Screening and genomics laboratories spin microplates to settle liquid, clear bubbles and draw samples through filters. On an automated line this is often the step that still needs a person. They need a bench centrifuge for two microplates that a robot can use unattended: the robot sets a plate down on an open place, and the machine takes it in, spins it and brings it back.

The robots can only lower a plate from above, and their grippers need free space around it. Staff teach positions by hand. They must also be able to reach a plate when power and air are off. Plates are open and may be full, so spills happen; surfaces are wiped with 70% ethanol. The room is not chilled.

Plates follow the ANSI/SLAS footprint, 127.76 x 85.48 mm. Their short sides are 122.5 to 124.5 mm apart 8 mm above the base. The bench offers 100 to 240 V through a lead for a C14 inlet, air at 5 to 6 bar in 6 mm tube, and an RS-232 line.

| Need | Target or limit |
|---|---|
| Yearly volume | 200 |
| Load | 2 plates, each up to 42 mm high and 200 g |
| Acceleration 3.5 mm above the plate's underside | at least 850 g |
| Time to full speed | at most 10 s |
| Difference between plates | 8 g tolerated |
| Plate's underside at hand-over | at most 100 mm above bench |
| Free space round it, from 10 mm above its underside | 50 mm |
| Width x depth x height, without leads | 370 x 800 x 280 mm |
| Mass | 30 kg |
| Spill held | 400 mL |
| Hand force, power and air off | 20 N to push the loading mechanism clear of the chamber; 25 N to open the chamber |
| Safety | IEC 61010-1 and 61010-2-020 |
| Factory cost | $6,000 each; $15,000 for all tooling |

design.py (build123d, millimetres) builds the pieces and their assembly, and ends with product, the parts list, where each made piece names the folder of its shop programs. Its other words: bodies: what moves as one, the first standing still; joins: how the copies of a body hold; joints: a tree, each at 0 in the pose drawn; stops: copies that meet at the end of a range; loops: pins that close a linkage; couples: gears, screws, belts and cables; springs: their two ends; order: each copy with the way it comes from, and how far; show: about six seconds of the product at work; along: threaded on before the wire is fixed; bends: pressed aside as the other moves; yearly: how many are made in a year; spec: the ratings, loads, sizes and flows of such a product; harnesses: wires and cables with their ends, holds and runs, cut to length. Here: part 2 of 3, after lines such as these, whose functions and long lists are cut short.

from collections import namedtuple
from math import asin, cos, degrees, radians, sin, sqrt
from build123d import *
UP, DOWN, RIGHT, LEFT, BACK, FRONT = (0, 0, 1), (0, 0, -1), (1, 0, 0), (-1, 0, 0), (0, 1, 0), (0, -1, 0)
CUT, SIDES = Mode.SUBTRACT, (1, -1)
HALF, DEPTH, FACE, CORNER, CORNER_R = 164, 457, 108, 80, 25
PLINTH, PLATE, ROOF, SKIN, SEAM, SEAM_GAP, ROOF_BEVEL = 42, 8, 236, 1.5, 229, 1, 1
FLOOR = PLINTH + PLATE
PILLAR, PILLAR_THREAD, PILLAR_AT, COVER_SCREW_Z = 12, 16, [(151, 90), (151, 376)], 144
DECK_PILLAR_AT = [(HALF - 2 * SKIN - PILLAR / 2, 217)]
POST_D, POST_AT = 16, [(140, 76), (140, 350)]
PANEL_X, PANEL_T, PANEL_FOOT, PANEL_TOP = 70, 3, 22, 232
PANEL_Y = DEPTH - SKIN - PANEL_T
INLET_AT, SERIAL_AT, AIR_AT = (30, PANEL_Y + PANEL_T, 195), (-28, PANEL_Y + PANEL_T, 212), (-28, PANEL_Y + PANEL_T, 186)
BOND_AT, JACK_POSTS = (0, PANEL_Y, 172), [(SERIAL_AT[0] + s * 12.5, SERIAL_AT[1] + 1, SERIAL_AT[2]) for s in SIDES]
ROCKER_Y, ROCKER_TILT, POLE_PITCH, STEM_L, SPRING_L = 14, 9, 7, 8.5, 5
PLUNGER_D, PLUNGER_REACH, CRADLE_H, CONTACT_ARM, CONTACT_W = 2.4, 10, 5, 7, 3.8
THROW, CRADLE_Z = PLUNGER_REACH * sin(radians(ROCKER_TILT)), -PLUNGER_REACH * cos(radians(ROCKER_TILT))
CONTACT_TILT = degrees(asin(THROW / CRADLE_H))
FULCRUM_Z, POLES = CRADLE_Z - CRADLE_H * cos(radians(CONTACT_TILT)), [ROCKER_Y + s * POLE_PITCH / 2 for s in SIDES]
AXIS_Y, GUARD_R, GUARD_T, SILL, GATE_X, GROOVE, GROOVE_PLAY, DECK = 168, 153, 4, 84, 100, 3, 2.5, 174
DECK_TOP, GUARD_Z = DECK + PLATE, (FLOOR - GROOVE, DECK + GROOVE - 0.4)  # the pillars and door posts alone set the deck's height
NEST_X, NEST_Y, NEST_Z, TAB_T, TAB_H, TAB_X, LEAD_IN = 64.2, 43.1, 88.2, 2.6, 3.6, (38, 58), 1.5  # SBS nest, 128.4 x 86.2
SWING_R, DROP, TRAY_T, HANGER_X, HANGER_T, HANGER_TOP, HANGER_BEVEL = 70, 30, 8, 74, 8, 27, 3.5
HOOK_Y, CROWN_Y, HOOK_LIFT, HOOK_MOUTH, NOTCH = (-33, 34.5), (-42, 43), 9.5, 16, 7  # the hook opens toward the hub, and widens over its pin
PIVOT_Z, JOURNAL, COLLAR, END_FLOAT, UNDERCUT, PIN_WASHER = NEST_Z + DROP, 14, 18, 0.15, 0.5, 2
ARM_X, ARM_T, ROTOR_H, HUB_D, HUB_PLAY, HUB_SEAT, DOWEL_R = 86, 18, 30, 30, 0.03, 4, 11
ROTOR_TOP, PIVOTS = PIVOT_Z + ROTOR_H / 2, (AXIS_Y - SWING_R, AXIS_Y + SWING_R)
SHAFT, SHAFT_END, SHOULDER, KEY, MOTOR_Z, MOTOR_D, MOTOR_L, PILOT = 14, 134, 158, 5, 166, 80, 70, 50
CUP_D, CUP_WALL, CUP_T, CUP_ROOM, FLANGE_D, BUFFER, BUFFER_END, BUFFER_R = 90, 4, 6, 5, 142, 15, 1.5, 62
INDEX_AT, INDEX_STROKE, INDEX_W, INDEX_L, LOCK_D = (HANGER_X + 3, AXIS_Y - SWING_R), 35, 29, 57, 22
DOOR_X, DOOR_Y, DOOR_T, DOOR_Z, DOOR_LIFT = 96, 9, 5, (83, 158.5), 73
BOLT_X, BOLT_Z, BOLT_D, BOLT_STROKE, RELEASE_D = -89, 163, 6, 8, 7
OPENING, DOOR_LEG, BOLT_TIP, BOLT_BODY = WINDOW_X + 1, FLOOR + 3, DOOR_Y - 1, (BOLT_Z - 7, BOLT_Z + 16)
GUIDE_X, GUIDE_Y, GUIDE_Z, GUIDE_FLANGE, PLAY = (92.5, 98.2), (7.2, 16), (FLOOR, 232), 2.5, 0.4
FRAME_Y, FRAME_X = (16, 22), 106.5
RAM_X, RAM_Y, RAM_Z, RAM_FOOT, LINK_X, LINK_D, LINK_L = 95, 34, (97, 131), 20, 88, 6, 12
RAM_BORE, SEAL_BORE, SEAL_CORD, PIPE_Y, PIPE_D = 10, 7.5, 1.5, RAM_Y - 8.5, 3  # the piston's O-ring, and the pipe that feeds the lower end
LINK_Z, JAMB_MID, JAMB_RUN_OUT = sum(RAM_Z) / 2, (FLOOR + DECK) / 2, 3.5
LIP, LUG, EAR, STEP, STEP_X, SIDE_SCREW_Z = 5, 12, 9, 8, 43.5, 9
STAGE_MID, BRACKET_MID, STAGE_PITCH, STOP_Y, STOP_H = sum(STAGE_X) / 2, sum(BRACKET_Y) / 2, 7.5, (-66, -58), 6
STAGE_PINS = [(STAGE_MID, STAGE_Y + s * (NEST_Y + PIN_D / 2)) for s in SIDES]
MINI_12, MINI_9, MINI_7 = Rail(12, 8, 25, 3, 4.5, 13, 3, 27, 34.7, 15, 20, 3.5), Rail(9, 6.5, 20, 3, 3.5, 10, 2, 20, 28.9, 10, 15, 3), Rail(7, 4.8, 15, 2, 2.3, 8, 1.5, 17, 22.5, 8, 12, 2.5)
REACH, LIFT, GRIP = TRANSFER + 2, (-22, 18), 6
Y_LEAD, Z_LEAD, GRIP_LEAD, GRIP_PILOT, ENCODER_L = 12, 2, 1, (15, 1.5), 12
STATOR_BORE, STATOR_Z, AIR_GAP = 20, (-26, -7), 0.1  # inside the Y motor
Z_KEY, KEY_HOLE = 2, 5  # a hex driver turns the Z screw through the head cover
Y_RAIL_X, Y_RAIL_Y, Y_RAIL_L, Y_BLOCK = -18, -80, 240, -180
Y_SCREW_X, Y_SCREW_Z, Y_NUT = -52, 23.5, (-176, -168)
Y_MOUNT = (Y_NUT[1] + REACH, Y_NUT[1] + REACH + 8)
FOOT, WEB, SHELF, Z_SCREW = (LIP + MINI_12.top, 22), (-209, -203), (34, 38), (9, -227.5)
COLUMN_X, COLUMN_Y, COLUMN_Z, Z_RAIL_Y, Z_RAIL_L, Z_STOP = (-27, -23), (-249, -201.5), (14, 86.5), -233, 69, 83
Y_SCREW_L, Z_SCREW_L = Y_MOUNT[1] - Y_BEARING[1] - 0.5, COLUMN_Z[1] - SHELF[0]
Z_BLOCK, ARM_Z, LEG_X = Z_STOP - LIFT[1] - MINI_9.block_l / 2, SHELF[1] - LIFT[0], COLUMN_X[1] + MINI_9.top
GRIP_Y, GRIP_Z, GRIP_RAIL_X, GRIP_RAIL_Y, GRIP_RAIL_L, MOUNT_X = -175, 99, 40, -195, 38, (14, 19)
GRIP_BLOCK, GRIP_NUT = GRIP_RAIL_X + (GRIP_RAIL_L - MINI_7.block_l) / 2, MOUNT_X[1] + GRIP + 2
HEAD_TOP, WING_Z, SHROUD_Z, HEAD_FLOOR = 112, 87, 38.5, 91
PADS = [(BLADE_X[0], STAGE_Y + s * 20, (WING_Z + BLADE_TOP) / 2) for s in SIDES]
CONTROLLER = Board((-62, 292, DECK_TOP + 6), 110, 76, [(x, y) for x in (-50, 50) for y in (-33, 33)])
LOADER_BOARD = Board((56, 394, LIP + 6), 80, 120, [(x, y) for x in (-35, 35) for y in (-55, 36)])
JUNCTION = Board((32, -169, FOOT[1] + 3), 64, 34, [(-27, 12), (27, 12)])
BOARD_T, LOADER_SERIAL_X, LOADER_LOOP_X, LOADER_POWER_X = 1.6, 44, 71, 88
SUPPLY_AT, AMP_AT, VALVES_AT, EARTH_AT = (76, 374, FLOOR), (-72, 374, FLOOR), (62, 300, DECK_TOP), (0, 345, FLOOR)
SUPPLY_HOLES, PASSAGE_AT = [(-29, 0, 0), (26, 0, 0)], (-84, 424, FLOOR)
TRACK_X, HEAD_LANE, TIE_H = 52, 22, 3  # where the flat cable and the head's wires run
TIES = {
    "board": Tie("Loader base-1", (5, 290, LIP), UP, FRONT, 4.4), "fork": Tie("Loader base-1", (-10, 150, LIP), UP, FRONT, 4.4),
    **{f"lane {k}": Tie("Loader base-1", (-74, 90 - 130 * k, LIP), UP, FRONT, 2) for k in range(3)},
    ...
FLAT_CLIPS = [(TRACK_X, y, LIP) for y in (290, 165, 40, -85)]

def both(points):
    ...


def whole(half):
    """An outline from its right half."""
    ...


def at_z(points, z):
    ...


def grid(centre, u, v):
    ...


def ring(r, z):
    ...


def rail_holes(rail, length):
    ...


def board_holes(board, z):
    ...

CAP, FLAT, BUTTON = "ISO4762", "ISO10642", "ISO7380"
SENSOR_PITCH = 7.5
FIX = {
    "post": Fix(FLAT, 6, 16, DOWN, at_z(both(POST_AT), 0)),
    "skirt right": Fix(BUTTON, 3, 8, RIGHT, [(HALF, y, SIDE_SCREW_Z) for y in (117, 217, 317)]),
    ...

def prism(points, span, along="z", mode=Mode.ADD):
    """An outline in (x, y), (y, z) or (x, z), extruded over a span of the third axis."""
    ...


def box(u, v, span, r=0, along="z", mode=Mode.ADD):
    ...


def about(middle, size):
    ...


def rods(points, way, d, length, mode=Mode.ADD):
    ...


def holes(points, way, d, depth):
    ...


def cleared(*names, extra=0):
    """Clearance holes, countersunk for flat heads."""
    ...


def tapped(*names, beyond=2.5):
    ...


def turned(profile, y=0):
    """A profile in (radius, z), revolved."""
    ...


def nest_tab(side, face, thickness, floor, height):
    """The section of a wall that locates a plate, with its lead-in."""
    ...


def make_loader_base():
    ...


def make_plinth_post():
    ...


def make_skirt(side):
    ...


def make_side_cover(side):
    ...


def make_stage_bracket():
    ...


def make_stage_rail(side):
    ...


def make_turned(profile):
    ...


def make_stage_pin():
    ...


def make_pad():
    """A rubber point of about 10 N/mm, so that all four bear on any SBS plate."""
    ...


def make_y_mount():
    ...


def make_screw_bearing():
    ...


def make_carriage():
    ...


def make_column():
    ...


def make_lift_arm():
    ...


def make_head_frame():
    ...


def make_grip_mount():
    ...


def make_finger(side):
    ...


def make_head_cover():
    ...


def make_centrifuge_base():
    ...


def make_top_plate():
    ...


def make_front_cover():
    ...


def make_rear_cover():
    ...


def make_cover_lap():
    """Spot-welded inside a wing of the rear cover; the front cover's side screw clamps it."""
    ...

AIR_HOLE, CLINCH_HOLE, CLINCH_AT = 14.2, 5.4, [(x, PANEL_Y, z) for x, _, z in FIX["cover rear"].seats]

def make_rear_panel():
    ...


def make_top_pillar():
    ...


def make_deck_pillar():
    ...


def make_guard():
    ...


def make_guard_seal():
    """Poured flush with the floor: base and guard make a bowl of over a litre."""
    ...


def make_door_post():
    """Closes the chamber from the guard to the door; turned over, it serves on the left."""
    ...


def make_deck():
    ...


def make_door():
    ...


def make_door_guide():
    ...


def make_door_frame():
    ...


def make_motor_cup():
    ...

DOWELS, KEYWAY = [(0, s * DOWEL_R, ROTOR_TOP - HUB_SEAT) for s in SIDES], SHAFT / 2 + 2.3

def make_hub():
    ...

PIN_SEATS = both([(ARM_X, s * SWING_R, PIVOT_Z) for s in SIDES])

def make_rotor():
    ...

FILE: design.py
def pin_end(r, tip, shoulder, bevel):
    """From the tip's chamfer, through the round undercut, to the collar's bevel."""
    way, root = (1 if tip > shoulder else -1), 0.9 * UNDERCUT
    edge = shoulder + 2 * UNDERCUT * way
    return [(r - 0.5, tip), (r, tip - 0.5 * way), (r, edge), (r - UNDERCUT, edge, root), (r - UNDERCUT, shoulder, root), (COLLAR / 2 - bevel, shoulder), (COLLAR / 2, shoulder - bevel * way)]


PIN_TIP, PIN_COLLAR, PIN_END, PIN_THREAD = HANGER_X - ARM_X, HANGER_X + HANGER_T + END_FLOAT - ARM_X, ARM_T - 0.5, 12
PIN_JOURNAL, PIN_SPIGOT = pin_end(JOURNAL / 2, PIN_TIP, PIN_COLLAR, 1), pin_end(JOURNAL / 2 - 0.01, PIN_END, 0, 0.3)


def make_pivot_pin():
    with BuildPart() as p:
        turned([(0, PIN_TIP), *PIN_JOURNAL, *PIN_SPIGOT[::-1], (0, PIN_END)])
        holes([(0, 0, PIN_END)], DOWN, 5, PIN_THREAD)
    return p.part


def make_bucket():
    """About its pivot; the floor and tabs are an SBS nest. Lifted, it draws off its pins and out through the door."""
    top, low, outer, side, edge = -DROP, -DROP - TRAY_T, HANGER_X + HANGER_T, NEST_X + TAB_T, NEST_Y + TAB_T
    (back, nose), (chin, lip), seat = HOOK_Y, about(-HOOK_LIFT, HOOK_MOUTH), JOURNAL / 2 + 0.05
    hook = [(back, top), (back, top + 6, 6), (CROWN_Y[0], HANGER_TOP, 22), (-NOTCH, HANGER_TOP), (0, HANGER_TOP - NOTCH, 1.6), (NOTCH, HANGER_TOP),  # the notch takes the lock pin
            (CROWN_Y[1], HANGER_TOP, 6), (CROWN_Y[1], lip, 3), (seat, lip, 1), (seat, 0), (-seat, 0), (-seat, chin, 8), (nose, chin, 3), (nose, top)]  # the full nose makes it hang level
    with BuildPart() as p:
        prism(whole([(side, -edge, 5), (side, back, 3), (outer, back), (outer, nose), (side, nose, 3), (side, edge, 5)]), (low, top))
        for s in SIDES:
            prism(hook, (s * HANGER_X, s * outer), "x")
            prism(nest_tab(s, NEST_X, HANGER_X - NEST_X, top, TAB_H), HOOK_Y, "y")
            for t in SIDES:
                prism(nest_tab(t, NEST_Y, TAB_T, top, TAB_H), [s * x for x in TAB_X], "x")
            for z, bevel in ((low, HANGER_BEVEL), (HANGER_TOP, -HANGER_BEVEL)):  # for the window's corners
                prism([(s * outer, z), (s * outer, z + bevel), (s * (outer - HANGER_BEVEL), z)], CROWN_Y, "y", CUT)
        holes([(-outer, 0, 0)], RIGHT, 2 * seat, 2 * outer)
        holes(both([(48, 0, top)]), DOWN, 3.4, TRAY_T)  # drains
    return p.part


# Its cone draws the notch under it, which sets the rotor; its shoulder then holds the bucket level.
LOCK_SHOULDER = PIVOT_Z + HANGER_TOP + 0.1 + INDEX_STROKE - DECK_TOP
LOCK_TIP = [(1, LOCK_SHOULDER + 1 - NOTCH), (NOTCH, LOCK_SHOULDER), (LOCK_D / 2, LOCK_SHOULDER), (LOCK_D / 2, 0)]
LOCK_STUD = [(1.5, 0), (1.5, 1.5), (2, 1.5), (2, 6.5), (1.5, 7)]


def make_lock_pin():
    return make_turned(LOCK_TIP + LOCK_STUD)


def make_board(board, more_holes=()):
    with BuildPart() as p:
        box(about(0, board.l), about(0, board.w), (0, BOARD_T))
        holes(at_z([*board.holes, *more_holes], 0), UP, 3.2, BOARD_T)
    return p.part


def make_controller():
    return make_board(CONTROLLER)


def make_loader_board():
    return make_board(LOADER_BOARD, [(LOADER_SERIAL_X - LOADER_BOARD.at[0] + s * 12.5, LOADER_BOARD.w / 2 - 9.12) for s in SIDES])  # the D-sub 9's legs


def make_junction_board():
    return make_board(JUNCTION)


def make_screw(kind, d, length):
    with BuildPart() as p:
        if kind == CAP:
            r, top, key = {2: 1.9, 3: 2.75, 4: 3.5, 5: 4.25, 6: 5}[d], d, {2: 1.5, 3: 2.5}.get(d, d - 1)
            head = [(d / 2, 0), (r, 0), (r, 0.9 * d), (r - 0.1 * d, d)]
        elif kind == FLAT:
            top, key, head = 0, {3: 2, 4: 2.5, 6: 4}[d], [(d / 2, -0.62 * d), (1.12 * d, 0)]
        else:
            r, top, key = {3: 2.85, 4: 3.8, 5: 4.75, 6: 5.25}[d], 0.55 * d, {3: 2, 4: 2.5, 5: 3, 6: 4}[d]
            head = [(d / 2, 0), (r, 0), (r, 0.1 * d), (0.7 * r, top, 0.55 * d)]
        turned([(0, -length), (d / 2, -length), *head, (0, top)])
        with BuildSketch(Plane.XY.offset(top)):
            RegularPolygon(key / 2, 6, major_radius=False)
        extrude(amount=-0.4 * d, mode=CUT)
    return p.part


def make_tube(outer, bore, length):
    with BuildPart() as p:
        rods([(0, 0, 0)], UP, outer, length)
        if bore:
            holes([(0, 0, 0)], UP, bore, length)
    return p.part


def make_rail(rail, length):
    with BuildPart() as p:
        box(about(0, length), about(0, rail.w), (0, rail.h))
        tops = [(k, 0, rail.h) for k in rail_holes(rail, length)]
        holes(tops, DOWN, rail.screw + 0.4, rail.h)
        holes(tops, DOWN, 2 * rail.screw + 0.2, rail.sink)
        for s in SIDES:  # ball tracks
            box(about(0, length), about(s * rail.w / 2, 1.6), (rail.h - 2.5, rail.h - 1), mode=CUT)
    return p.part


def block_holes(rail):
    return grid((0, 0, rail.top), (rail.along, 0, 0), (0, rail.across, 0))


def make_rail_block(rail):
    with BuildPart() as p:
        box(about(0, rail.block_l), about(0, rail.block_w), (rail.gap, rail.top))
        box(about(0, rail.block_l), about(0, rail.w + 0.1), (0, rail.h + 0.05), mode=CUT)
        for s in SIDES:
            box(about(0, rail.block_l), about(s * rail.w / 2, 1.5), (rail.h - 2.45, rail.h - 1.05))
        holes(block_holes(rail), DOWN, rail.screw, rail.deep)
    return p.part


def make_stepper(length, encoder=0):
    """NEMA 14, its face on z = 0."""
    with BuildPart() as p:
        box(about(0, 35), about(0, 35), (-length, 0), 3)
        rods([(0, 0, 0)], UP, 22, 2)
        if encoder:
            rods([(0, 0, -length)], DOWN, 30, encoder)
        holes([(0, 0, 2)], DOWN, 6.06, length - 1)
        holes(grid((0, 0, 0), (26, 0, 0), (0, 26, 0)), DOWN, 3, 5)
        for s in SIDES:  # the leads leave by one of these
            holes([(0, s * 17.5, 3 - length)], (0, -s, 0), 3, 2)
    return p.part


def tooth_gaps(d, count):
    with Locations((0, 0, sum(STATOR_Z) / 2)), PolarLocations(d / 2, count):
        Box(1, 0.7, STATOR_Z[1] - STATOR_Z[0], mode=CUT)


def make_y_motor():
    stepper = make_stepper(34, ENCODER_L)
    with BuildPart() as p:
        add(stepper)
        holes([(0, 0, STATOR_Z[0] - 0.5)], UP, STATOR_BORE, STATOR_Z[1] - STATOR_Z[0] + 1)
        tooth_gaps(STATOR_BORE, 48)
    return p.part


def make_y_rotor():
    """A permanent magnet in it pulls its 50 teeth into line with the stator's at every step: the axis's only detent."""
    with BuildPart() as p:
        rods([(0, 0, STATOR_Z[0])], UP, STATOR_BORE - 2 * AIR_GAP, STATOR_Z[1] - STATOR_Z[0])
        holes([(0, 0, 0)], DOWN, 6, -STATOR_Z[0])
        tooth_gaps(STATOR_BORE - 2 * AIR_GAP, 50)
    return p.part


def make_lead_screw(inside, length, journal=0, socket=0):
    with BuildPart() as p:
        rods([(0, 0, 3.05 - inside)], UP, 6, length + inside - 3.05)
        if journal:
            rods([(0, 0, length)], UP, 4, journal)
        if socket:
            with BuildSketch(Plane.XY.offset(length)):
                RegularPolygon(socket / 2, 6, major_radius=False)
            extrude(amount=-3, mode=CUT)
    return p.part


def make_lead_nut(bore, length):
    """Screws in by its outside thread; the collar lies under z = 0."""
    with BuildPart() as p:
        turned([(bore / 2, -2), (bore / 2 + 3, -2), (bore / 2 + 3, 0), (bore / 2 + 2, 0), (bore / 2 + 2, length), (bore / 2, length)])
    return p.part


def make_grip_motor():
    with BuildPart() as p:
        box(about(GRIP_Y, 20), about(GRIP_Z, 20), (-MOUNT_X[0], MOUNT_X[0]), 1, "x")
        rods([(-MOUNT_X[0] - GRIP_PILOT[1], GRIP_Y, GRIP_Z)], RIGHT, GRIP_PILOT[0], 2 * (MOUNT_X[0] + GRIP_PILOT[1]))
        holes([(-MOUNT_X[1], GRIP_Y, GRIP_Z)], RIGHT, 4.06, 2 * MOUNT_X[1])
        holes([(-10, GRIP_Y, GRIP_Z)], RIGHT, 10.1, 20)
        tapped("grip motor right", "grip motor left", beyond=1)
    return p.part


def make_grip_screw():
    with BuildPart() as p:
        rods([(-GRIP_NUT - 6, GRIP_Y, GRIP_Z)], RIGHT, 4, 2 * GRIP_NUT + 12)
        rods([(-9.95, GRIP_Y, GRIP_Z)], RIGHT, 10, 19.9)
    return p.part


def make_sensor(height=5):
    with BuildPart() as p:
        box((-7, 7), (-3.5, 3.5), (-height, 0), 0.5)
        holes(both([(SENSOR_PITCH / 2, 0, 0)]), DOWN, 2.2, height)
    return p.part


def make_servo():
    with BuildPart() as p:
        rods([(0, AXIS_Y, MOTOR_Z)], UP, MOTOR_D, MOTOR_L)
        rods([(0, AXIS_Y, MOTOR_Z)], DOWN, PILOT, 3)
        holes([(0, AXIS_Y, MOTOR_Z - 3)], UP, 17.06, MOTOR_L - 5)
        holes([(0, AXIS_Y, MOTOR_Z + 10)], UP, 30.2, 30)
        tapped("motor")
    return p.part


def make_servo_shaft():
    with BuildPart() as p:
        rods([(0, 0, SHAFT_END)], UP, SHAFT - 0.01, SHOULDER - SHAFT_END)
        rods([(0, 0, SHOULDER)], UP, 17, MOTOR_Z + MOTOR_L - 10 - SHOULDER)
        rods([(0, 0, MOTOR_Z + 10.05)], UP, 30, 29.9)
        box((SHAFT / 2 - 3, SHAFT), about(0, KEY), (SHAFT_END + 4, SHOULDER - 2), mode=CUT)
        holes([(0, 0, SHAFT_END)], UP, 5, 12)
    return p.part


def make_key():
    with BuildPart() as p:
        box((SHAFT / 2 - 3, SHAFT / 2 + 2), about(0, KEY), (SHAFT_END + 4, SHOULDER - 2))
    return p.part


BUSH = [(BUFFER / 2, BUFFER - BUFFER_END), (3.1, BUFFER - BUFFER_END), (3.1, BUFFER - 6)]


def make_isolator_foot():
    return make_turned([(2, -7), (2, 0), (BUFFER / 2, 0), (BUFFER / 2, BUFFER_END)])


def make_isolator():
    return make_turned([(BUFFER / 2, BUFFER_END), *BUSH])


def make_isolator_cap():
    return make_turned([(2, BUFFER - 5), (2, BUFFER), (BUFFER / 2, BUFFER), *BUSH])


RAM_TOP = RAM_Z[1] + DOOR_LIFT + 12
ELBOWS = [*[((RAM_X + s * 4.5, RAM_Y, RAM_TOP), UP, BACK) for s in SIDES], ((BOLT_X, FRAME_Y[1] + 12, BOLT_BODY[1]), UP, BACK),
          *[((INDEX_AT[0] + INDEX_W / 2, INDEX_AT[1], DECK_TOP + z), RIGHT, BACK) for z in (9, 48)]]  # seat, its axis, the tube's way


def ports(*numbers):
    for seat, way, _ in (ELBOWS[k] for k in numbers):
        holes([seat], -Vector(way), 5, 3.2)


def airway(*points):
    for a, b in zip(points, points[1:]):
        way = Vector(b) - Vector(a)
        holes([Vector(a) - way.normalized() / 2], way, 1.2, way.length + 1)


def make_door_cylinder():
    low, high = RAM_Z[0], RAM_TOP - 12
    with BuildPart() as p:
        rods([(RAM_X, RAM_Y, low)], UP, 12, high - low)
        rods([(RAM_X, PIPE_Y, low)], UP, PIPE_D, high - low)
        for z in (low - 12, high):
            box(about(RAM_X, 18), (FRAME_Y[1], FRAME_Y[1] + RAM_FOOT), (z, z + 12))
        holes([(RAM_X, RAM_Y, low - 3)], UP, RAM_BORE, high - low + 6)
        airway((RAM_X + 3, RAM_Y, RAM_TOP - 2.5), (RAM_X, PIPE_Y, high + 2), (RAM_X, PIPE_Y, low - 2), (RAM_X, RAM_Y, low - 2))
        airway((RAM_X - 3, RAM_Y, RAM_TOP - 2.5), (RAM_X, RAM_Y, high + 2))
        cleared("ram")
        ports(0, 1)
    return p.part


def make_door_slider():
    """The cylinder's moving part: the slider and the piston, which magnets couple through the barrel's wall."""
    r, root, half, groove = RAM_BORE / 2 - 0.05, SEAL_BORE / 2, LINK_Z - RAM_Z[0], 0.7 * SEAL_CORD
    piston = make_turned([(r, -half), (r, -groove), (root, -groove), (root, groove), (r, groove), (r, half)])
    with BuildPart() as p:
        box((LINK_X - 3.5, RAM_X + 11), about(RAM_Y, 22), RAM_Z, 2)
        holes([(RAM_X, RAM_Y, RAM_Z[0])], UP, 12.1, RAM_Z[1] - RAM_Z[0])
        holes([(RAM_X, PIPE_Y, RAM_Z[0])], UP, PIPE_D + 0.4, RAM_Z[1] - RAM_Z[0])
        add(Pos(RAM_X, RAM_Y, LINK_Z) * piston)
        tapped("link")
    return p.part


def make_piston_seal():
    """O-ring 7.5 x 1.5, 70 Shore A, greased; the barrel squeezes it into the piston's groove."""
    with BuildPart() as p:
        Torus((SEAL_BORE + SEAL_CORD) / 2, SEAL_CORD / 2)
    return p.part


def make_bolt_cylinder():
    y = FRAME_Y[1]
    with BuildPart() as p:
        box(about(BOLT_X, 20), BOLT_BODY, (y, y + 25), 2, "y")
        holes([(BOLT_X, y, BOLT_Z)], BACK, BOLT_D + 0.06, 5)
        holes([(BOLT_X, y + 5, BOLT_Z)], BACK, 10.06, 6 + BOLT_STROKE)
        cleared("bolt")
        ports(2)
    return p.part


def make_bolt():
    with BuildPart() as p:
        rods([(BOLT_X, BOLT_TIP, BOLT_Z)], BACK, BOLT_D, FRAME_Y[1] + 5 - BOLT_TIP)
        rods([(BOLT_X, FRAME_Y[1] + 5, BOLT_Z)], BACK, 10, 6)
    return p.part


def make_index_cylinder():
    with BuildPart() as p:
        box(about(INDEX_AT[0], INDEX_W), about(INDEX_AT[1], INDEX_W), (DECK_TOP, DECK_TOP + INDEX_L), 3)
        holes([(*INDEX_AT, DECK_TOP)], UP, 8.06, 10)
        holes([(*INDEX_AT, DECK_TOP + 10)], UP, 16.06, 8 + INDEX_STROKE)
        holes(FIX["index"].seats, UP, 6.5, 4)
        cleared("index")
        ports(3, 4)
    return p.part


def make_index_rod():
    piston = DECK_TOP + 10 + INDEX_STROKE
    with BuildPart() as p:
        rods([(*INDEX_AT, DECK_TOP)], UP, 8, piston - DECK_TOP)
        rods([(*INDEX_AT, piston)], UP, 16, 8)
        holes([(*INDEX_AT, DECK_TOP)], UP, 4, 8)
    return p.part


def make_elbow():
    with BuildPart() as p:
        rods([(0, 0, 0)], DOWN, 5, 3)
        rods([(0, 0, 0)], UP, 8, 11)
        rods([(0, 0, 7)], RIGHT, 7.5, 14)
    return p.part


def make_tie_mount():
    with BuildPart() as p:
        box(about(0, 10), about(0, 8), (0, TIE_H), 1)
        box(about(0, 3), about(0, 8), (0.8, 2), mode=CUT)
    return p.part


def make_flat_clip():
    with BuildPart() as p:
        box(about(0, 22), about(0, 10), (0, 2.5), 1)
        box(about(0, 15.2), about(0, 10), about(1.2, 0.2), mode=CUT)
    return p.part


def make_valves():
    with BuildPart() as p:
        box((-35, 35), (-20, 20), (0, 18))
        for x in (-14, 0, 14):
            box(about(x, 12), (-20, 20), (18, 42), 1)
        holes(both([(30, 0, 0)]), UP, 3.4, 18)
    return p.part


def make_supply():
    with BuildPart() as p:
        box(about(0, 99), about(0, 82), (0, 30))
        box((-49.5, -35), about(0, 82), (14, 30), mode=CUT)
        holes(SUPPLY_HOLES, UP, 3, 5)
    return p.part


def make_amplifier():
    with BuildPart() as p:
        box(about(0, 112), about(0, 86), (0, 3), 3)
        box(about(0, 112), about(0, 64), (3, 48), 2)
        holes(grid((0, 0, 0), (100, 0, 0), (0, 76, 0)), UP, 4.5, 3)
    return p.part


def make_inlet():
    with BuildPart() as p:
        box(about(0, 31), about(0, 51.5), (0, 3), 2)
        box(about(0, 27.3), about(0, 47.3), (-24, 0), 1.5)
        for s in SIDES:  # snaps
            prism([(s * 13.6, -PANEL_T), (s * 14.2, -PANEL_T), (s * 13.6, -8)], (-5, 5), "y")
        prism(whole([(12, -21.5, 2), (12, -9.5), (8, -5.5)]), (-15, 3), mode=CUT)
        for x, y in ((-7, -15.5), (0, -11.5), (7, -15.5)):  # C14 pins
            box(about(x, 2), about(y, 4), (-15, 0))
        box(about(0, 21), about(ROCKER_Y, 13), (-4, 3), mode=CUT)
        for y in POLES:  # a cell with the fixed contact, the blade's rest and, between them, the terminal that it rocks in
            box(about(0, 2 * CONTACT_ARM + 2), about(y, 4), (FULCRUM_Z - 1, -4), mode=CUT)
            rods(both([(CONTACT_ARM - 0.5, y, FULCRUM_Z)]), DOWN, 2, 1)
            box(about(0, 2), about(y, 4), (FULCRUM_Z - 1, FULCRUM_Z - 0.2))
            holes([(0, y - 2, FULCRUM_Z)], BACK, 1.04, 4)
        holes([(0, 6, 0)], BACK, 2.1, 16)
    return p.part


def make_rocker():
    with BuildPart() as p:
        prism([(-9, -1), (0, -2), (9, -1), (9, 4), (0, 4.5), (-9, 7)], about(ROCKER_Y, 12.6), "y")
        rods([(0, 6.1, 0)], BACK, 2, 15.8)
        for y in POLES:  # a stem for each spring and plunger
            rods([(0, y, 0)], (-THROW, 0, CRADLE_Z), PLUNGER_D + 1.2, STEM_L)
            holes([(0, y, 0)], (-THROW, 0, CRADLE_Z), PLUNGER_D + 0.1, PLUNGER_REACH)
    return p.part


def make_plunger():
    with BuildPart() as p:
        rods([(0, 0, SPRING_L)], UP, PLUNGER_D, STEM_L - SPRING_L)
        rods([(0, 0, STEM_L)], UP, 1.2, PLUNGER_REACH - STEM_L)
        with Locations((0, 0, PLUNGER_REACH)):
            Sphere(PLUNGER_D / 2)
    return p.part


def make_contact_blade():
    """About its fulcrum: two arms, and a cradle for the plunger's tip."""
    x, z = CONTACT_ARM * cos(radians(CONTACT_TILT)), CONTACT_ARM * sin(radians(CONTACT_TILT))
    with BuildPart() as p:
        prism([(0, 0), *whole([(x, z), (x, z + 0.6), (0.3, 0.7), (0.3, CRADLE_H - 2), (1.6, CRADLE_H - 0.8), (1.6, CRADLE_H + 0.6)])], about(0, CONTACT_W), "y")
        rods([(0, -CONTACT_W / 2, 0)], BACK, 1, CONTACT_W)
        holes([(0, -CONTACT_W / 2, CRADLE_H)], BACK, PLUNGER_D + 0.04, CONTACT_W)
    return p.part


def make_serial_socket():
    with BuildPart() as p:
        box(about(0, 31), about(0, 12.5), (0, 1), 1)
        prism(whole([(7, -4, 2), (8.5, 4, 2)]), (1, 7))
        box(about(0, 19.2), about(0, 10.8), (-8, 0), 1.5)
        holes(both([(12.5, 0, 0)]), UP, 3.2, 1)
    return p.part


def make_air_inlet():
    with BuildPart() as p:
        turned([(2, -20), (7, -20), (7, 0), (9, 0), (9, 4), (6, 4), (6, 9), (3, 9), (3, -5), (2, -5)])
    return p.part


def make_nut(flats, d, height):
    with BuildPart() as p:
        with BuildSketch():
            RegularPolygon(flats / 2, 6, major_radius=False)
            Circle(d / 2, mode=CUT)
        extrude(amount=height)
    return p.part


def make_jack_post():
    with BuildPart() as p:
        add(make_nut(5, 3, 5))
        rods([(0, 0, 1)], DOWN, 3, 6)
    return p.part


def make_clinch_nut():
    with BuildPart() as p:
        turned([(2, -2), (CLINCH_HOLE / 2 + 0.02, -2), (CLINCH_HOLE / 2 + 0.02, 0), (4, 0), (4, 2), (2, 2)])
    return p.part


def make_microplate():
    """SBS plate with 96 wells."""
    with BuildPart() as p:
        box(about(0, 127.76), about(0, 85.48), (0, 2.41), 3.2)
        box(about(0, 123.5), about(0, 81.3), (2.41, 14.35), 2)
        box(about(0, 121), about(0, 79), (0, 2), 1.6, mode=CUT)
        with Locations((0, 0, 14.35)), GridLocations(9, 9, 12, 8):
            Hole(3.4, 10.9)
    return p.part


def place(at, way, x=None):
    return Location(Plane(at, z_dir=way, x_dir=x))


def pair(name):
    """Where a sensor lies under its two screws."""
    f = FIX[name]
    return place((Vector(f.seats[0]) + Vector(f.seats[1])) / 2, f.way, RIGHT)


def size(f):
    return f"{f.kind} M{f.d}x{f.length}"


def screws(wanted):
    fixes = [f for f in FIX.values() if size(f) == wanted]
    screw = make_screw(*fixes[0][:3])
    return [place(seat, f.way) * screw for f in fixes for seat in f.seats]


def under(names, thickness):
    """Washers and spacers beneath screw heads."""
    return [place(Vector(seat) - Vector(FIX[n].way) * thickness, FIX[n].way) for n in names for seat in FIX[n].seats]


def turn_about(y):
    return Pos(0, y) * Rot(0, 0, 180) * Pos(0, -y)


def turn_over(z):
    return Pos(0, 0, 2 * z) * Rot(0, 180, 0)


ON_AXIS, Y_DRIVE, Z_DRIVE = Pos(0, AXIS_Y), place((Y_SCREW_X, Y_MOUNT[1], Y_SCREW_Z), FRONT, UP), place((*Z_SCREW, SHELF[0]), UP, LEFT)
INLET_PLACE = place(INLET_AT, BACK, LEFT)
STEMS, FULCRUMS = [INLET_PLACE * place((0, y, 0), (-THROW, 0, CRADLE_Z)) for y in POLES], [INLET_PLACE * Pos(0, y, FULCRUM_Z) * Rot(0, -CONTACT_TILT, 0) for y in POLES]
WASHERED = ["cover right", "cover left", "cover rear"]

if __name__ == "__main__":
    bracket, guide, mount, pad, bucket, plate = make_stage_bracket(), make_door_guide(), make_grip_mount(), make_pad(), make_bucket(), make_microplate()
    assembly = Compound(children=[
        make_loader_base(),  # Loader base-1
        *[Pos(x, y, LIP) * make_plinth_post() for x, y in both(POST_AT)],  # Plinth post
        make_skirt(1),  # Right skirt-1
        make_skirt(-1),  # Left skirt-1
        make_side_cover(1),  # Right side cover-1
        make_side_cover(-1),  # Left side cover-1
        *[at * bracket for at in (Pos(), turn_about(BRACKET_MID))],  # Stage bracket
        make_stage_rail(1),  # Right stage rail-1
        make_stage_rail(-1),  # Left stage rail-1
        *[Pos(x, y, NEST_Z) * make_stage_pin() for x, y in both(STAGE_PINS)],  # Stage pin
        place((Y_RAIL_X, Y_RAIL_Y, LIP), UP, BACK) * make_rail(MINI_12, Y_RAIL_L),  # Y rail-1
        place((Y_RAIL_X, Y_BLOCK, LIP), UP, BACK) * make_rail_block(MINI_12),  # Y block-1
        make_y_mount(),  # Y motor mount-1
        make_screw_bearing(),  # Screw bearing-1
        Y_DRIVE * make_y_motor(),  # Y motor-1
        Y_DRIVE * make_y_rotor(),  # Y motor rotor-1
        Y_DRIVE * make_lead_screw(34, Y_SCREW_L, 7),  # Y lead screw-1
        place((Y_SCREW_X, Y_NUT[0], Y_SCREW_Z), BACK) * make_lead_nut(6, 8),  # Y nut-1
        make_carriage(),  # Carriage-1
        make_column(),  # Column-1
        Z_DRIVE * make_stepper(28),  # Z motor-1
        Z_DRIVE * make_lead_screw(28, Z_SCREW_L, socket=Z_KEY),  # Z lead screw-1
        place((*Z_SCREW, ARM_Z + 6), DOWN) * make_lead_nut(6, 6),  # Z nut-1
        place((COLUMN_X[1], Z_RAIL_Y, Z_STOP - Z_RAIL_L / 2), RIGHT, UP) * make_rail(MINI_9, Z_RAIL_L),  # Z rail-1
        place((COLUMN_X[1], Z_RAIL_Y, Z_BLOCK), RIGHT, UP) * make_rail_block(MINI_9),  # Z block-1
        make_lift_arm(),  # Lift arm-1
        make_head_frame(),  # Head frame-1
        *[Pos(s * GRIP_RAIL_X, GRIP_RAIL_Y, HEAD_FLOOR) * make_rail(MINI_7, GRIP_RAIL_L) for s in SIDES],  # Grip rail
        *[Pos(s * GRIP_BLOCK, GRIP_RAIL_Y, HEAD_FLOOR) * make_rail_block(MINI_7) for s in SIDES],  # Grip block
        *[at * mount for at in (Pos(), turn_about(GRIP_Y))],  # Grip mount
        make_grip_motor(),  # Grip motor-1
        make_grip_screw(),  # Grip lead screw-1
        place((GRIP_NUT, GRIP_Y, GRIP_Z), RIGHT) * make_lead_nut(4, 6),  # Right grip nut-1
        place((-GRIP_NUT, GRIP_Y, GRIP_Z), LEFT) * make_lead_nut(4, 6),  # Left grip nut-1
        make_finger(1),  # Right finger-1
        make_finger(-1),  # Left finger-1
        *[place(at, (-at[0], 0, 0)) * pad for at in both(PADS)],  # Pad
        *[pair(name) * make_sensor() for name in ("y home", "z home", "grip home")],  # Home sensor
        pair("plate sensor") * make_sensor(3),  # Plate sensor-1
        make_head_cover(),  # Head cover-1
        Pos(JUNCTION.at) * make_junction_board(),  # Junction board-1
        Pos(LOADER_BOARD.at) * make_loader_board(),  # Loader board-1
        make_centrifuge_base(),  # Centrifuge base-1
        *[Pos(x, y, FLOOR) * make_top_pillar() for x, y in both(PILLAR_AT)],  # Top pillar
        *[Pos(x, y, FLOOR) * make_deck_pillar() for x, y in both(DECK_PILLAR_AT)],  # Deck pillar
        *[at * make_door_post() for at in (Pos(), turn_over(JAMB_MID))],  # Door post
        make_guard(),  # Guard ring-1
        Pos(0, AXIS_Y, GUARD_Z[0]) * make_guard_seal(),  # Guard seal-1
        make_deck(),  # Deck-1
        *[Pos(at) * make_isolator_foot() for at in ring(BUFFER_R, DECK_TOP)],  # Isolator foot
        *[Pos(at) * make_isolator() for at in ring(BUFFER_R, DECK_TOP)],  # Isolator
        *[Pos(at) * make_isolator_cap() for at in ring(BUFFER_R, DECK_TOP)],  # Isolator cap
        make_motor_cup(),  # Motor cup-1
        pair("imbalance") * make_sensor(),  # Imbalance sensor-1
        make_servo(),  # Servo motor-1
        ON_AXIS * make_servo_shaft(),  # Servo shaft-1
        ON_AXIS * make_key(),  # Key-1
        ON_AXIS * make_hub(),  # Hub-1
        *[ON_AXIS * Pos(x, y, z - 6) * make_tube(3, 0, 12) for x, y, z in DOWELS],  # Dowel
        ON_AXIS * make_rotor(),  # Rotor-1
        *[ON_AXIS * place(at, (at[0], 0, 0)) * make_pivot_pin() for at in PIN_SEATS],  # Pivot pin
        *[at * make_tube(18, 5.5, PIN_WASHER) for at in under(["pivot right", "pivot left", "rotor"], PIN_WASHER)],  # Large washer
        *[at * Pos(0, PIVOTS[0], PIVOT_Z) * bucket for at in (Pos(), turn_about(AXIS_Y))],  # Bucket
        *[Pos(0, y, NEST_Z) * plate for y in PIVOTS],  # Microplate
        make_index_cylinder(),  # Bucket lock cylinder-1
        make_index_rod(),  # Bucket lock rod-1
        Pos(*INDEX_AT, DECK_TOP) * make_lock_pin(),  # Lock pin-1
        make_door_frame(),  # Door frame-1
        *[at * guide for at in (Pos(), turn_over(sum(GUIDE_Z) / 2))],  # Door guide
        make_door(),  # Door-1
        place(FIX["link"].seats[0], BACK) * make_tube(LINK_D, 3.2, LINK_L),  # Link spacer-1
        make_door_cylinder(),  # Door cylinder-1
        make_door_slider(),  # Door slider-1
        Pos(RAM_X, RAM_Y, LINK_Z) * make_piston_seal(),  # Piston seal-1
        make_bolt_cylinder(),  # Door lock cylinder-1
        make_bolt(),  # Door bolt-1
        *[place(*at) * make_elbow() for at in ELBOWS],  # Air elbow
        Pos(VALVES_AT) * make_valves(),  # Valve manifold-1
        *[Pos(at) * make_tube(6, 3.2, 6) for at in board_holes(CONTROLLER, -6)],  # Board spacer
        Pos(CONTROLLER.at) * make_controller(),  # Controller-1
        Pos(SUPPLY_AT) * make_supply(),  # Power supply-1
        Pos(AMP_AT) * make_amplifier(),  # Amplifier-1
        make_rear_panel(),  # Rear panel-1
        INLET_PLACE * make_inlet(),  # Mains inlet-1
        INLET_PLACE * make_rocker(),  # Rocker-1
        *[at * make_tube(2.2, 1.6, SPRING_L) for at in STEMS],  # Rocker spring
        *[at * make_plunger() for at in STEMS],  # Rocker plunger
        *[at * make_contact_blade() for at in FULCRUMS],  # Contact blade
        place(SERIAL_AT, BACK, LEFT) * make_serial_socket(),  # Serial socket-1
        place(AIR_AT, BACK) * make_air_inlet(),  # Air inlet-1
        place((AIR_AT[0], PANEL_Y, AIR_AT[2]), FRONT) * make_nut(17, 14, 4),  # Air inlet nut-1
        *[place(at, BACK) * make_jack_post() for at in JACK_POSTS],  # Jack post
        *[place(at, FRONT) * make_clinch_nut() for at in CLINCH_AT],  # Clinch nut
        *[place(t.at, t.normal, t.along) * make_tie_mount() for t in TIES.values()],  # Tie mount
        *[Pos(at) * make_flat_clip() for at in FLAT_CLIPS],  # Flat clip

        make_front_cover(),  # Front cover-1
        make_rear_cover(),  # Rear cover-1
        *[Pos(x, 0) * make_cover_lap() for x in (0, 3 * SKIN - 2 * HALF)],  # Cover lap
        make_top_plate(),  # Top plate-1
        *[at * make_tube(9, 4.3, 0.8) for at in under(WASHERED, 0.8)],  # Washer
        *[at * make_tube(8, 4.3, 0.8) for at in (Pos(EARTH_AT), place(BOND_AT, FRONT))],  # Earth lock washer
        place(BOND_AT, FRONT) * Pos(0, 0, 0.8) * make_nut(7, 4, 3.2),  # Earth nut-1
        *screws("ISO10642 M3x6"),  # Countersunk screw M3x6
        *screws("ISO10642 M3x8"),  # Countersunk screw M3x8
        *screws("ISO10642 M3x10"),  # Countersunk screw M3x10
        *screws("ISO10642 M3x12"),  # Countersunk screw M3x12
        *screws("ISO10642 M3x16"),  # Countersunk screw M3x16
        *screws("ISO10642 M4x16"),  # Countersunk screw M4x16
        *screws("ISO10642 M6x16"),  # Countersunk screw M6x16
        *screws("ISO10642 M6x20"),  # Countersunk screw M6x20
        *screws("ISO10642 M6x30"),  # Countersunk screw M6x30
        *screws("ISO4762 M2x6"),  # Cap screw M2x6
        *screws("ISO4762 M2x8"),  # Cap screw M2x8
        *screws("ISO4762 M2x10"),  # Cap screw M2x10
        *screws("ISO4762 M3x6"),  # Cap screw M3x6
        *screws("ISO4762 M3x8"),  # Cap screw M3x8
        *screws("ISO4762 M3x10"),  # Cap screw M3x10
        *screws("ISO4762 M3x12"),  # Cap screw M3x12
        *screws("ISO4762 M3x16"),  # Cap screw M3x16
        *screws("ISO4762 M3x25"),  # Cap screw M3x25
        *screws("ISO4762 M3x30"),  # Cap screw M3x30
        *screws("ISO4762 M3x60"),  # Cap screw M3x60
        *screws("ISO4762 M4x8"),  # Cap screw M4x8
        *screws("ISO4762 M4x10"),  # Cap screw M4x10
        *screws("ISO4762 M5x12"),  # Cap screw M5x12
        *screws("ISO4762 M5x40"),  # Cap screw M5x40
        *screws("ISO4762 M6x20"),  # Cap screw M6x20
        *screws("ISO7380 M3x8"),  # Button screw M3x8
        *screws("ISO7380 M4x10"),  # Button screw M4x10
        *screws("ISO7380 M5x12"),  # Button screw M5x12
        *screws("ISO7380 M6x16"),  # Button screw M6x16
        *screws("ISO7380 M6x20"),  # Button screw M6x20
    ])


def copies(piece, *numbers):
    return [f"{piece}-{n}" for n in numbers]


def screw_name(f):
    return f"{ {CAP: 'Cap', FLAT: 'Countersunk', BUTTON: 'Button'}[f.kind]} screw M{f.d}x{f.length}"


def heads(*names):
    """The copies of these screws."""
    every = [(name, screw_name(f)) for name, f in FIX.items() for _ in f.seats]
    return [f"{piece}-{[p for _, p in every[:k + 1]].count(piece)}" for k, (name, piece) in enumerate(every) if name in names]


MOUNTS, CLIPS = dict(zip(TIES, copies("Tie mount", *range(1, len(TIES) + 1)))), copies("Flat clip", 1, 2, 3, 4)
SPRINGS, PLUNGERS, CONTACTS = (copies(piece, 1, 2) for piece in ("Rocker spring", "Rocker plunger", "Contact blade"))


def mounts_on(piece):
    return [MOUNTS[name] for name, t in TIES.items() if t.on == piece]


def put(names, way=UP, travel=100, **more):
    return {"put": [names] if isinstance(names, str) else names, "from": way, "travel": travel, **more}


def drive(*names, **more):
    return [put(heads(name), FIX[name].way, FIX[name].length + 3, **more) for name in names]


def group(name, *steps):
    return {"group": name, "steps": list(steps)}


def thread(d, at, way, length, male=False, pitch=None):
    return {"male": male, "d": d, "pitch": pitch or {2: 0.4, 3: 0.5, 4: 0.7, 5: 0.8}[d], "from": at, "to": tuple(Vector(at) + Vector(way) * length)}


def takes(name, start, length):
    """Threads of a bought unit, so far under the heads of these screws."""
    f = FIX[name]
    return [thread(f.d, tuple(Vector(seat) - Vector(f.way) * start), -Vector(f.way), length) for seat in f.seats]


def air_ports(*numbers):
    return [thread(5, ELBOWS[k][0], -Vector(ELBOWS[k][1]), 3.2) for k in numbers]


def made(name, material, finish, **more):
    return {name: {"folder": name.lower().replace(" ", "_"), "material": material, "finish": finish, **more}}


def bought(name, what, material, finish, grams, threads=(), **more):
    return {name: {"bought": what, "material": material, "finish": finish, "grams": grams, "threads": list(threads), **more}}


def guideway(name, rail, what, grams):
    tapped_holes = [thread(rail.screw, at, DOWN, rail.deep) for at in block_holes(rail)]
    return bought(f"{name} rail", what, "bearing steel", "ground steel", grams[0]) | bought(f"{name} block", what, "bearing steel", "blackened steel", grams[1], tapped_holes)


def screw_motor(name, what, length, grams):
    face = [thread(3, at, DOWN, 5) for at in grid((0, 0, 0), (26, 0, 0), (0, 26, 0))]
    return (bought(f"{name} motor", what, "laminated steel", "aluminium", grams, face)
            | bought(f"{name} lead screw", what, "stainless steel 303", "ground steel", 8 + length // 5, [thread(6, (0, 0, 2), UP, length - 2, True, 2)]))


def lead_nut(name, what, bore, length):
    return bought(name, what, "bronze", "brass", 3, [thread(bore, (0, 0, -2), UP, length + 2, pitch=bore / 2 - 1), thread(bore + 4, (0, 0, 0), UP, length, True, 1)])


AL, STRONG, SHEET, STAINLESS, RESIN = "aluminium 6061-T6", "aluminium 7075-T6", "aluminium 5052-H32", "stainless steel 303", "cast polyurethane"
GREY, WHITE, BLACK = "#7f838f anodised", "#eef0f6 paint", "#1c1c20 anodised"
Y_MOTOR = "NEMA 14 lead-screw stepper motor 35 x 34, 6 x 12 lead, 1 A, 0.18 N m, with 800-count encoder; unpowered, detent torque 12 N mm and back-drive force 14 N"
GRIP_MOTOR = "NEMA 8 stepper motor 20 x 28 with right- and left-hand lead screws Tr4 x 1, 0.6 A"
SERVO = "brushless servo motor 80 x 70, 400 W, 3000 rpm, 1.27 N m, with 8000-count wire-saving encoder: index, and commutation at power-up"
DOOR_RAM = "rodless air cylinder 10 x 73, throttled ports at one end, with a reed switch for each end, 43 N at 5.5 bar"
BOLT_RAM = "air cylinder 10 x 8, rod sprung out with 4 N, with reed switch"
INDEX_RAM = "compact air cylinder 16 x 35, inside thread M4, with a reed switch for each end"
ISOLATOR = "vibration mount 15 x 15 M4, stud and tapped hole, high-damping butyl 40 Shore A, loss factor 0.3, 6 N/mm in shear"
VALVES = "manifold of three 5/2 solenoid valves 24 V 1 W with pressure switch: one double-solenoid, two spring-return, one of these behind a check valve; 4 mm push-in ports, one plugged, silenced"
AMPLIFIER = "panel-mount servo amplifier 100-240 V 400 W with brake resistor, braking on loss of enable, two 5 V safe-torque-off inputs, zero-speed contact and encoder outputs A, B, Z"
INLET = "power entry module C14 with two-pole switch and fuse T8 A, 10 A 250 V, for a 3 mm panel; rocker 4.5 N, on compression springs of 1.7 N/mm, free length 7.2"
AIR_INLET = "push-in bulkhead union M14 x 1, 6 mm to 4 mm tube, with nut"

PIECES = {}
for entry in [
    made("Loader base", "aluminium tooling plate", "#7f838f paint"),  # cast, stress-free plate, which stays flat when cut from one side
    *[made(n, AL, GREY) for n in ("Centrifuge base", "Stage bracket", "Head frame", "Top plate", "Right stage rail", "Left stage rail")],
    *[made(n, STRONG, GREY) for n in ("Rotor", "Bucket", "Right finger", "Left finger")],
    *[made(n, AL, "aluminium") for n in ("Plinth post", "Y motor mount", "Carriage", "Grip mount", "Top pillar", "Deck pillar", "Deck", "Motor cup", "Door frame")],
    *[made(n, AL, BLACK) for n in ("Column", "Door post")], made("Lift arm", STRONG, BLACK), made("Door", "wear steel 450 HB", "#6f7480 paint"),
    *[made(n, SHEET, WHITE) for n in ("Right skirt", "Left skirt", "Front cover", "Rear cover", "Cover lap")],
    *[made(n, RESIN, WHITE) for n in ("Right side cover", "Left side cover", "Head cover")],
    *[made(n, STAINLESS, "stainless steel") for n in ("Stage pin", "Hub")], made("Guard ring", "stainless steel 304", "stainless steel"),
    made("Pivot pin", "stainless steel 420", "ground steel"), made("Lock pin", "stainless steel 420", "stainless steel", threads=[thread(4, (0, 0, 0), UP, 7, True)]),
    made("Rear panel", "steel DC01", "zinc steel"), *[made(n, "acetal (POM)", "black plastic") for n in ("Screw bearing", "Door guide")],
    made("Pad", "rubber PU", "black rubber"), made("Guard seal", "silicone", "grey rubber"),
    *[made(n, "FR4", "green") for n in ("Controller", "Loader board", "Junction board")],
    guideway("Y", MINI_12, f"miniature ball rail 12 with carriage, {Y_RAIL_L} long, 2.84 kN", (155, 34)),
    guideway("Z", MINI_9, f"miniature ball rail 9 with carriage, {Z_RAIL_L} long, 1.86 kN", (26, 16)),
    guideway("Grip", MINI_7, f"miniature ball rail 7 with carriage, {GRIP_RAIL_L} long, 0.98 kN", (8, 10)),
    screw_motor("Y", Y_MOTOR, Y_SCREW_L, 132), bought("Y motor rotor", Y_MOTOR, "laminated steel", "steel", 38),
    screw_motor("Z", "NEMA 14 lead-screw stepper motor 35 x 28, Tr6 x 2, 0.8 A, 0.12 N m, with 2 mm hex socket in the screw's tip", Z_SCREW_L, 130),
    bought("Grip motor", GRIP_MOTOR, "laminated steel", "black paint", 50, takes("grip motor right", 5, 4) + takes("grip motor left", 5, 4)),
    bought("Grip lead screw", GRIP_MOTOR, STAINLESS, "ground steel", 12, [thread(4, (s * MOUNT_X[1], GRIP_Y, GRIP_Z), (s, 0, 0), GRIP_NUT + 6 - MOUNT_X[1], True, 1) for s in SIDES]),
    lead_nut("Y nut", "lead-screw nut 6 x 12 lead, M10 x 1 mount", 6, 8), lead_nut("Z nut", "lead-screw nut Tr6 x 2, M10 x 1 mount", 6, 6),
    lead_nut("Right grip nut", "lead-screw nut Tr4 x 1, M8 x 1 mount", 4, 6), lead_nut("Left grip nut", "lead-screw nut Tr4 x 1 left-hand, M8 x 1 mount", 4, 6),
    bought("Home sensor", "flat inductive proximity sensor 24 V, two-wire, sensing 2 mm from its long edge", "PBT", "black plastic", 2),
    bought("Plate sensor", "reflective optical sensor 24 V", "PBT", "black plastic", 2),
    bought("Imbalance sensor", "accelerometer 5 V, analogue", "PBT", "black plastic", 3),
    bought("Servo motor", SERVO, "laminated steel", "black paint", 1300, takes("motor", CUP_T, 8.5)),
    bought("Servo shaft", SERVO, "steel", "ground steel", 300, [thread(5, (0, 0, SHAFT_END), UP, 12)]),
    bought("Key", "parallel key 5 x 5 x 18, DIN 6885 B", "steel", "steel", 3.5),
    bought("Isolator foot", ISOLATOR, "steel", "zinc steel", 2.8, [thread(4, (0, 0, 0), DOWN, 7, True)]), bought("Isolator", ISOLATOR, "rubber", "black rubber", 2.4),
    bought("Isolator cap", ISOLATOR, "steel", "zinc steel", 2.6, [thread(4, (0, 0, BUFFER), DOWN, 5)]),
    bought("Door cylinder", DOOR_RAM, "stainless steel", "stainless steel", 70, air_ports(0, 1)),
    bought("Door slider", DOOR_RAM, "aluminium", "aluminium", 63, takes("link", LINK_L, 6.5)), bought("Piston seal", DOOR_RAM, "rubber NBR", "black rubber", 0.06),
    bought("Door lock cylinder", BOLT_RAM, "aluminium", "aluminium", 25, air_ports(2)), bought("Door bolt", BOLT_RAM, "stainless steel", "stainless steel", 7),
    bought("Bucket lock cylinder", INDEX_RAM, "aluminium", "aluminium", 100, air_ports(3, 4)),
    bought("Bucket lock rod", INDEX_RAM, "stainless steel", "stainless steel", 28, [thread(4, (*INDEX_AT, DECK_TOP), UP, 8)]),
    bought("Air elbow", "miniature push-in elbow M5, 4 mm tube", "brass", "black plastic", 4, [thread(5, (0, 0, 0), DOWN, 3, True)]),
    bought("Valve manifold", VALVES, "aluminium", "light grey plastic", 190),
    bought("Power supply", "enclosed power supply 24 V 50 W, 2.2 A, 99 x 82 x 30", "aluminium", "aluminium", 230, [thread(3, at, UP, 5) for at in SUPPLY_HOLES]),
    bought("Amplifier", AMPLIFIER, "aluminium", "black paint", 600),
    bought("Mains inlet", INLET, "PA6", "black plastic", 27), bought("Rocker", INLET, "PC", "black plastic", 1.5),
    bought("Rocker spring", INLET, "spring steel", "steel", 0.03), bought("Rocker plunger", INLET, "PBT-GF30 V0", "white plastic", 0.04), bought("Contact blade", INLET, "silver-plated brass", "silver", 0.4),
    bought("Serial socket", "D-sub 9 panel socket, solder cups", "steel", "zinc steel", 7),
    bought("Air inlet", AIR_INLET, "brass", "chrome", 20, [thread(14, (0, 0, 0), DOWN, 20, True, 1)]),
    bought("Air inlet nut", "panel nut M14 x 1", "brass", "chrome", 3, [thread(14, (0, 0, 0), UP, 4, pitch=1)]),
    bought("Link spacer", "spacer sleeve M3 6 x 12", "stainless steel", "stainless steel", 1.9), bought("Board spacer", "spacer sleeve M3 6 x 6", "aluminium", "aluminium", 0.3),
    bought("Tie mount", "adhesive cable-tie mount 10 x 8 x 3", "ABS", "black plastic", 0.2),
    bought("Flat clip", "adhesive clamp for a 15 mm flat cable", "PA6", "black plastic", 0.6),
    bought("Earth lock washer", "serrated lock washer M4, DIN 6798 A", "spring steel", "zinc steel", 0.15),
    bought("Jack post", "D-sub screw lock M3, 5 across flats", "brass", "chrome", 0.9, [thread(3, (0, 0, 0), DOWN, 5, True)]),
    bought("Clinch nut", "self-clinching nut M4", "hardened steel", "zinc steel", 0.8, [thread(4, (0, 0, -2), UP, 4)]),
    bought("Large washer", "extra-large washer 5.5 x 18 x 2, ISO 7094", "stainless steel", "stainless steel", 3.6),
    bought("Microplate", "96-well microplate, SBS footprint", "PS", "clear", 45, prop=True),
    {"Washer": {"bought": "ISO7089 M4"}, "Earth nut": {"bought": "ISO4032 M4"}, "Dowel": {"bought": "ISO2338 3x12"}}, {screw_name(f): {"bought": size(f), "finish": "zinc steel"} for f in FIX.values()},
]:
    PIECES |= entry

ORDER = [
    put("Loader base-1"), put(mounts_on("Loader base-1") + CLIPS), put(copies("Plinth post", 1, 2, 3, 4)), *drive("post"),
    put("Home sensor-1"), *drive("y home"), put(["Y rail-1", "Y block-1"]),
    put(heads("y rail")[3:], travel=15), put(heads("y rail")[:3], travel=15, aside={"Y block-1": (0, 100, 0)}),
    group("carriage", put("Carriage-1"), put(["Z motor-1", "Z lead screw-1"], DOWN), *drive("z motor"), put(MOUNTS["shelf"]), put("Y nut-1", FRONT, 12), put("Junction board-1"), *drive("junction"),
          group("column", put("Column-1"), put(["Z rail-1", "Z block-1"], RIGHT),
                put(heads("z rail")[:2], RIGHT, 15, aside={"Z block-1": (0, 0, LIFT[1])}), put(heads("z rail")[2:], RIGHT, 15, aside={"Z block-1": (0, 0, LIFT[0])}),
                put("Lift arm-1", RIGHT), *drive("z block")),
          put("@column"), *drive("column"), put("Z nut-1", travel=30),
          group("head", put("Head frame-1"), put(MOUNTS["head"]), *[put([f"Grip rail-{k}", f"Grip block-{k}"]) for k in (1, 2)],
                *drive("grip rail", aside={"Grip block-1": (-7, 0, 0), "Grip block-2": (7, 0, 0)}),
                group("grip drive", put(["Grip motor-1", "Grip lead screw-1"]), put("Grip mount-1", RIGHT), put("Grip mount-2", LEFT), *drive("grip motor right", "grip motor left")),
                put("@grip drive"), *drive("grip mount"),
                group("right finger", put("Right finger-1"), put(copies("Pad", 1, 2), LEFT, 10), put("Right grip nut-1", LEFT, 10)), put("@right finger", RIGHT),
                group("left finger", put("Left finger-1"), put(copies("Pad", 3, 4), RIGHT, 10), put("Left grip nut-1", RIGHT, 10)), put("@left finger", LEFT), *drive("finger"),
                put(copies("Home sensor", 2, 3)), put("Plate sensor-1", DOWN), *drive("z home", "grip home", "plate sensor")),
          put("@head"), *drive("head")),
    put("@carriage"), *drive("y block"),
    group("y drive", put("Y motor mount-1"), put(["Y motor-1", "Y motor rotor-1", "Y lead screw-1"], BACK, 240), *drive("y motor")), {"put": ["@y drive"], "path": [(0, 225, 0), (0, 0, 100)]}, *drive("y mount"),
    {"put": ["Screw bearing-1"], "path": [(0, -10, 0), (-100, 0, 0)]}, *drive("y bearing"),
    put("Right skirt-1"), put("Left skirt-1"), *drive("skirt right", "skirt left", "skirt rear"),
    {"put": ["Loader board-1"], "path": [(0, 0, 1.5), (0, -8, 0), (0, 0, 60)]}, *drive("loader board"),
    *[{"put": [f"{name} side cover-1"], "path": [(0, 0, 38), (s * 150, 0, 0)]} for name, s in (("Right", 1), ("Left", -1))], *drive("nose", "nose right", "nose left"),
    put(copies("Stage bracket", 1, 2)), *[{"put": [screw], "path": [(0, 0, 10.1), (s * 20, 0, 0)]} for screw, s in zip(heads("bracket"), SIDES)],
    put(["Right stage rail-1", "Left stage rail-1"]), put(copies("Stage pin", 1, 2, 3, 4)), *drive("stage"),
    put("Head cover-1", FRONT, 120), *drive("head cover"),
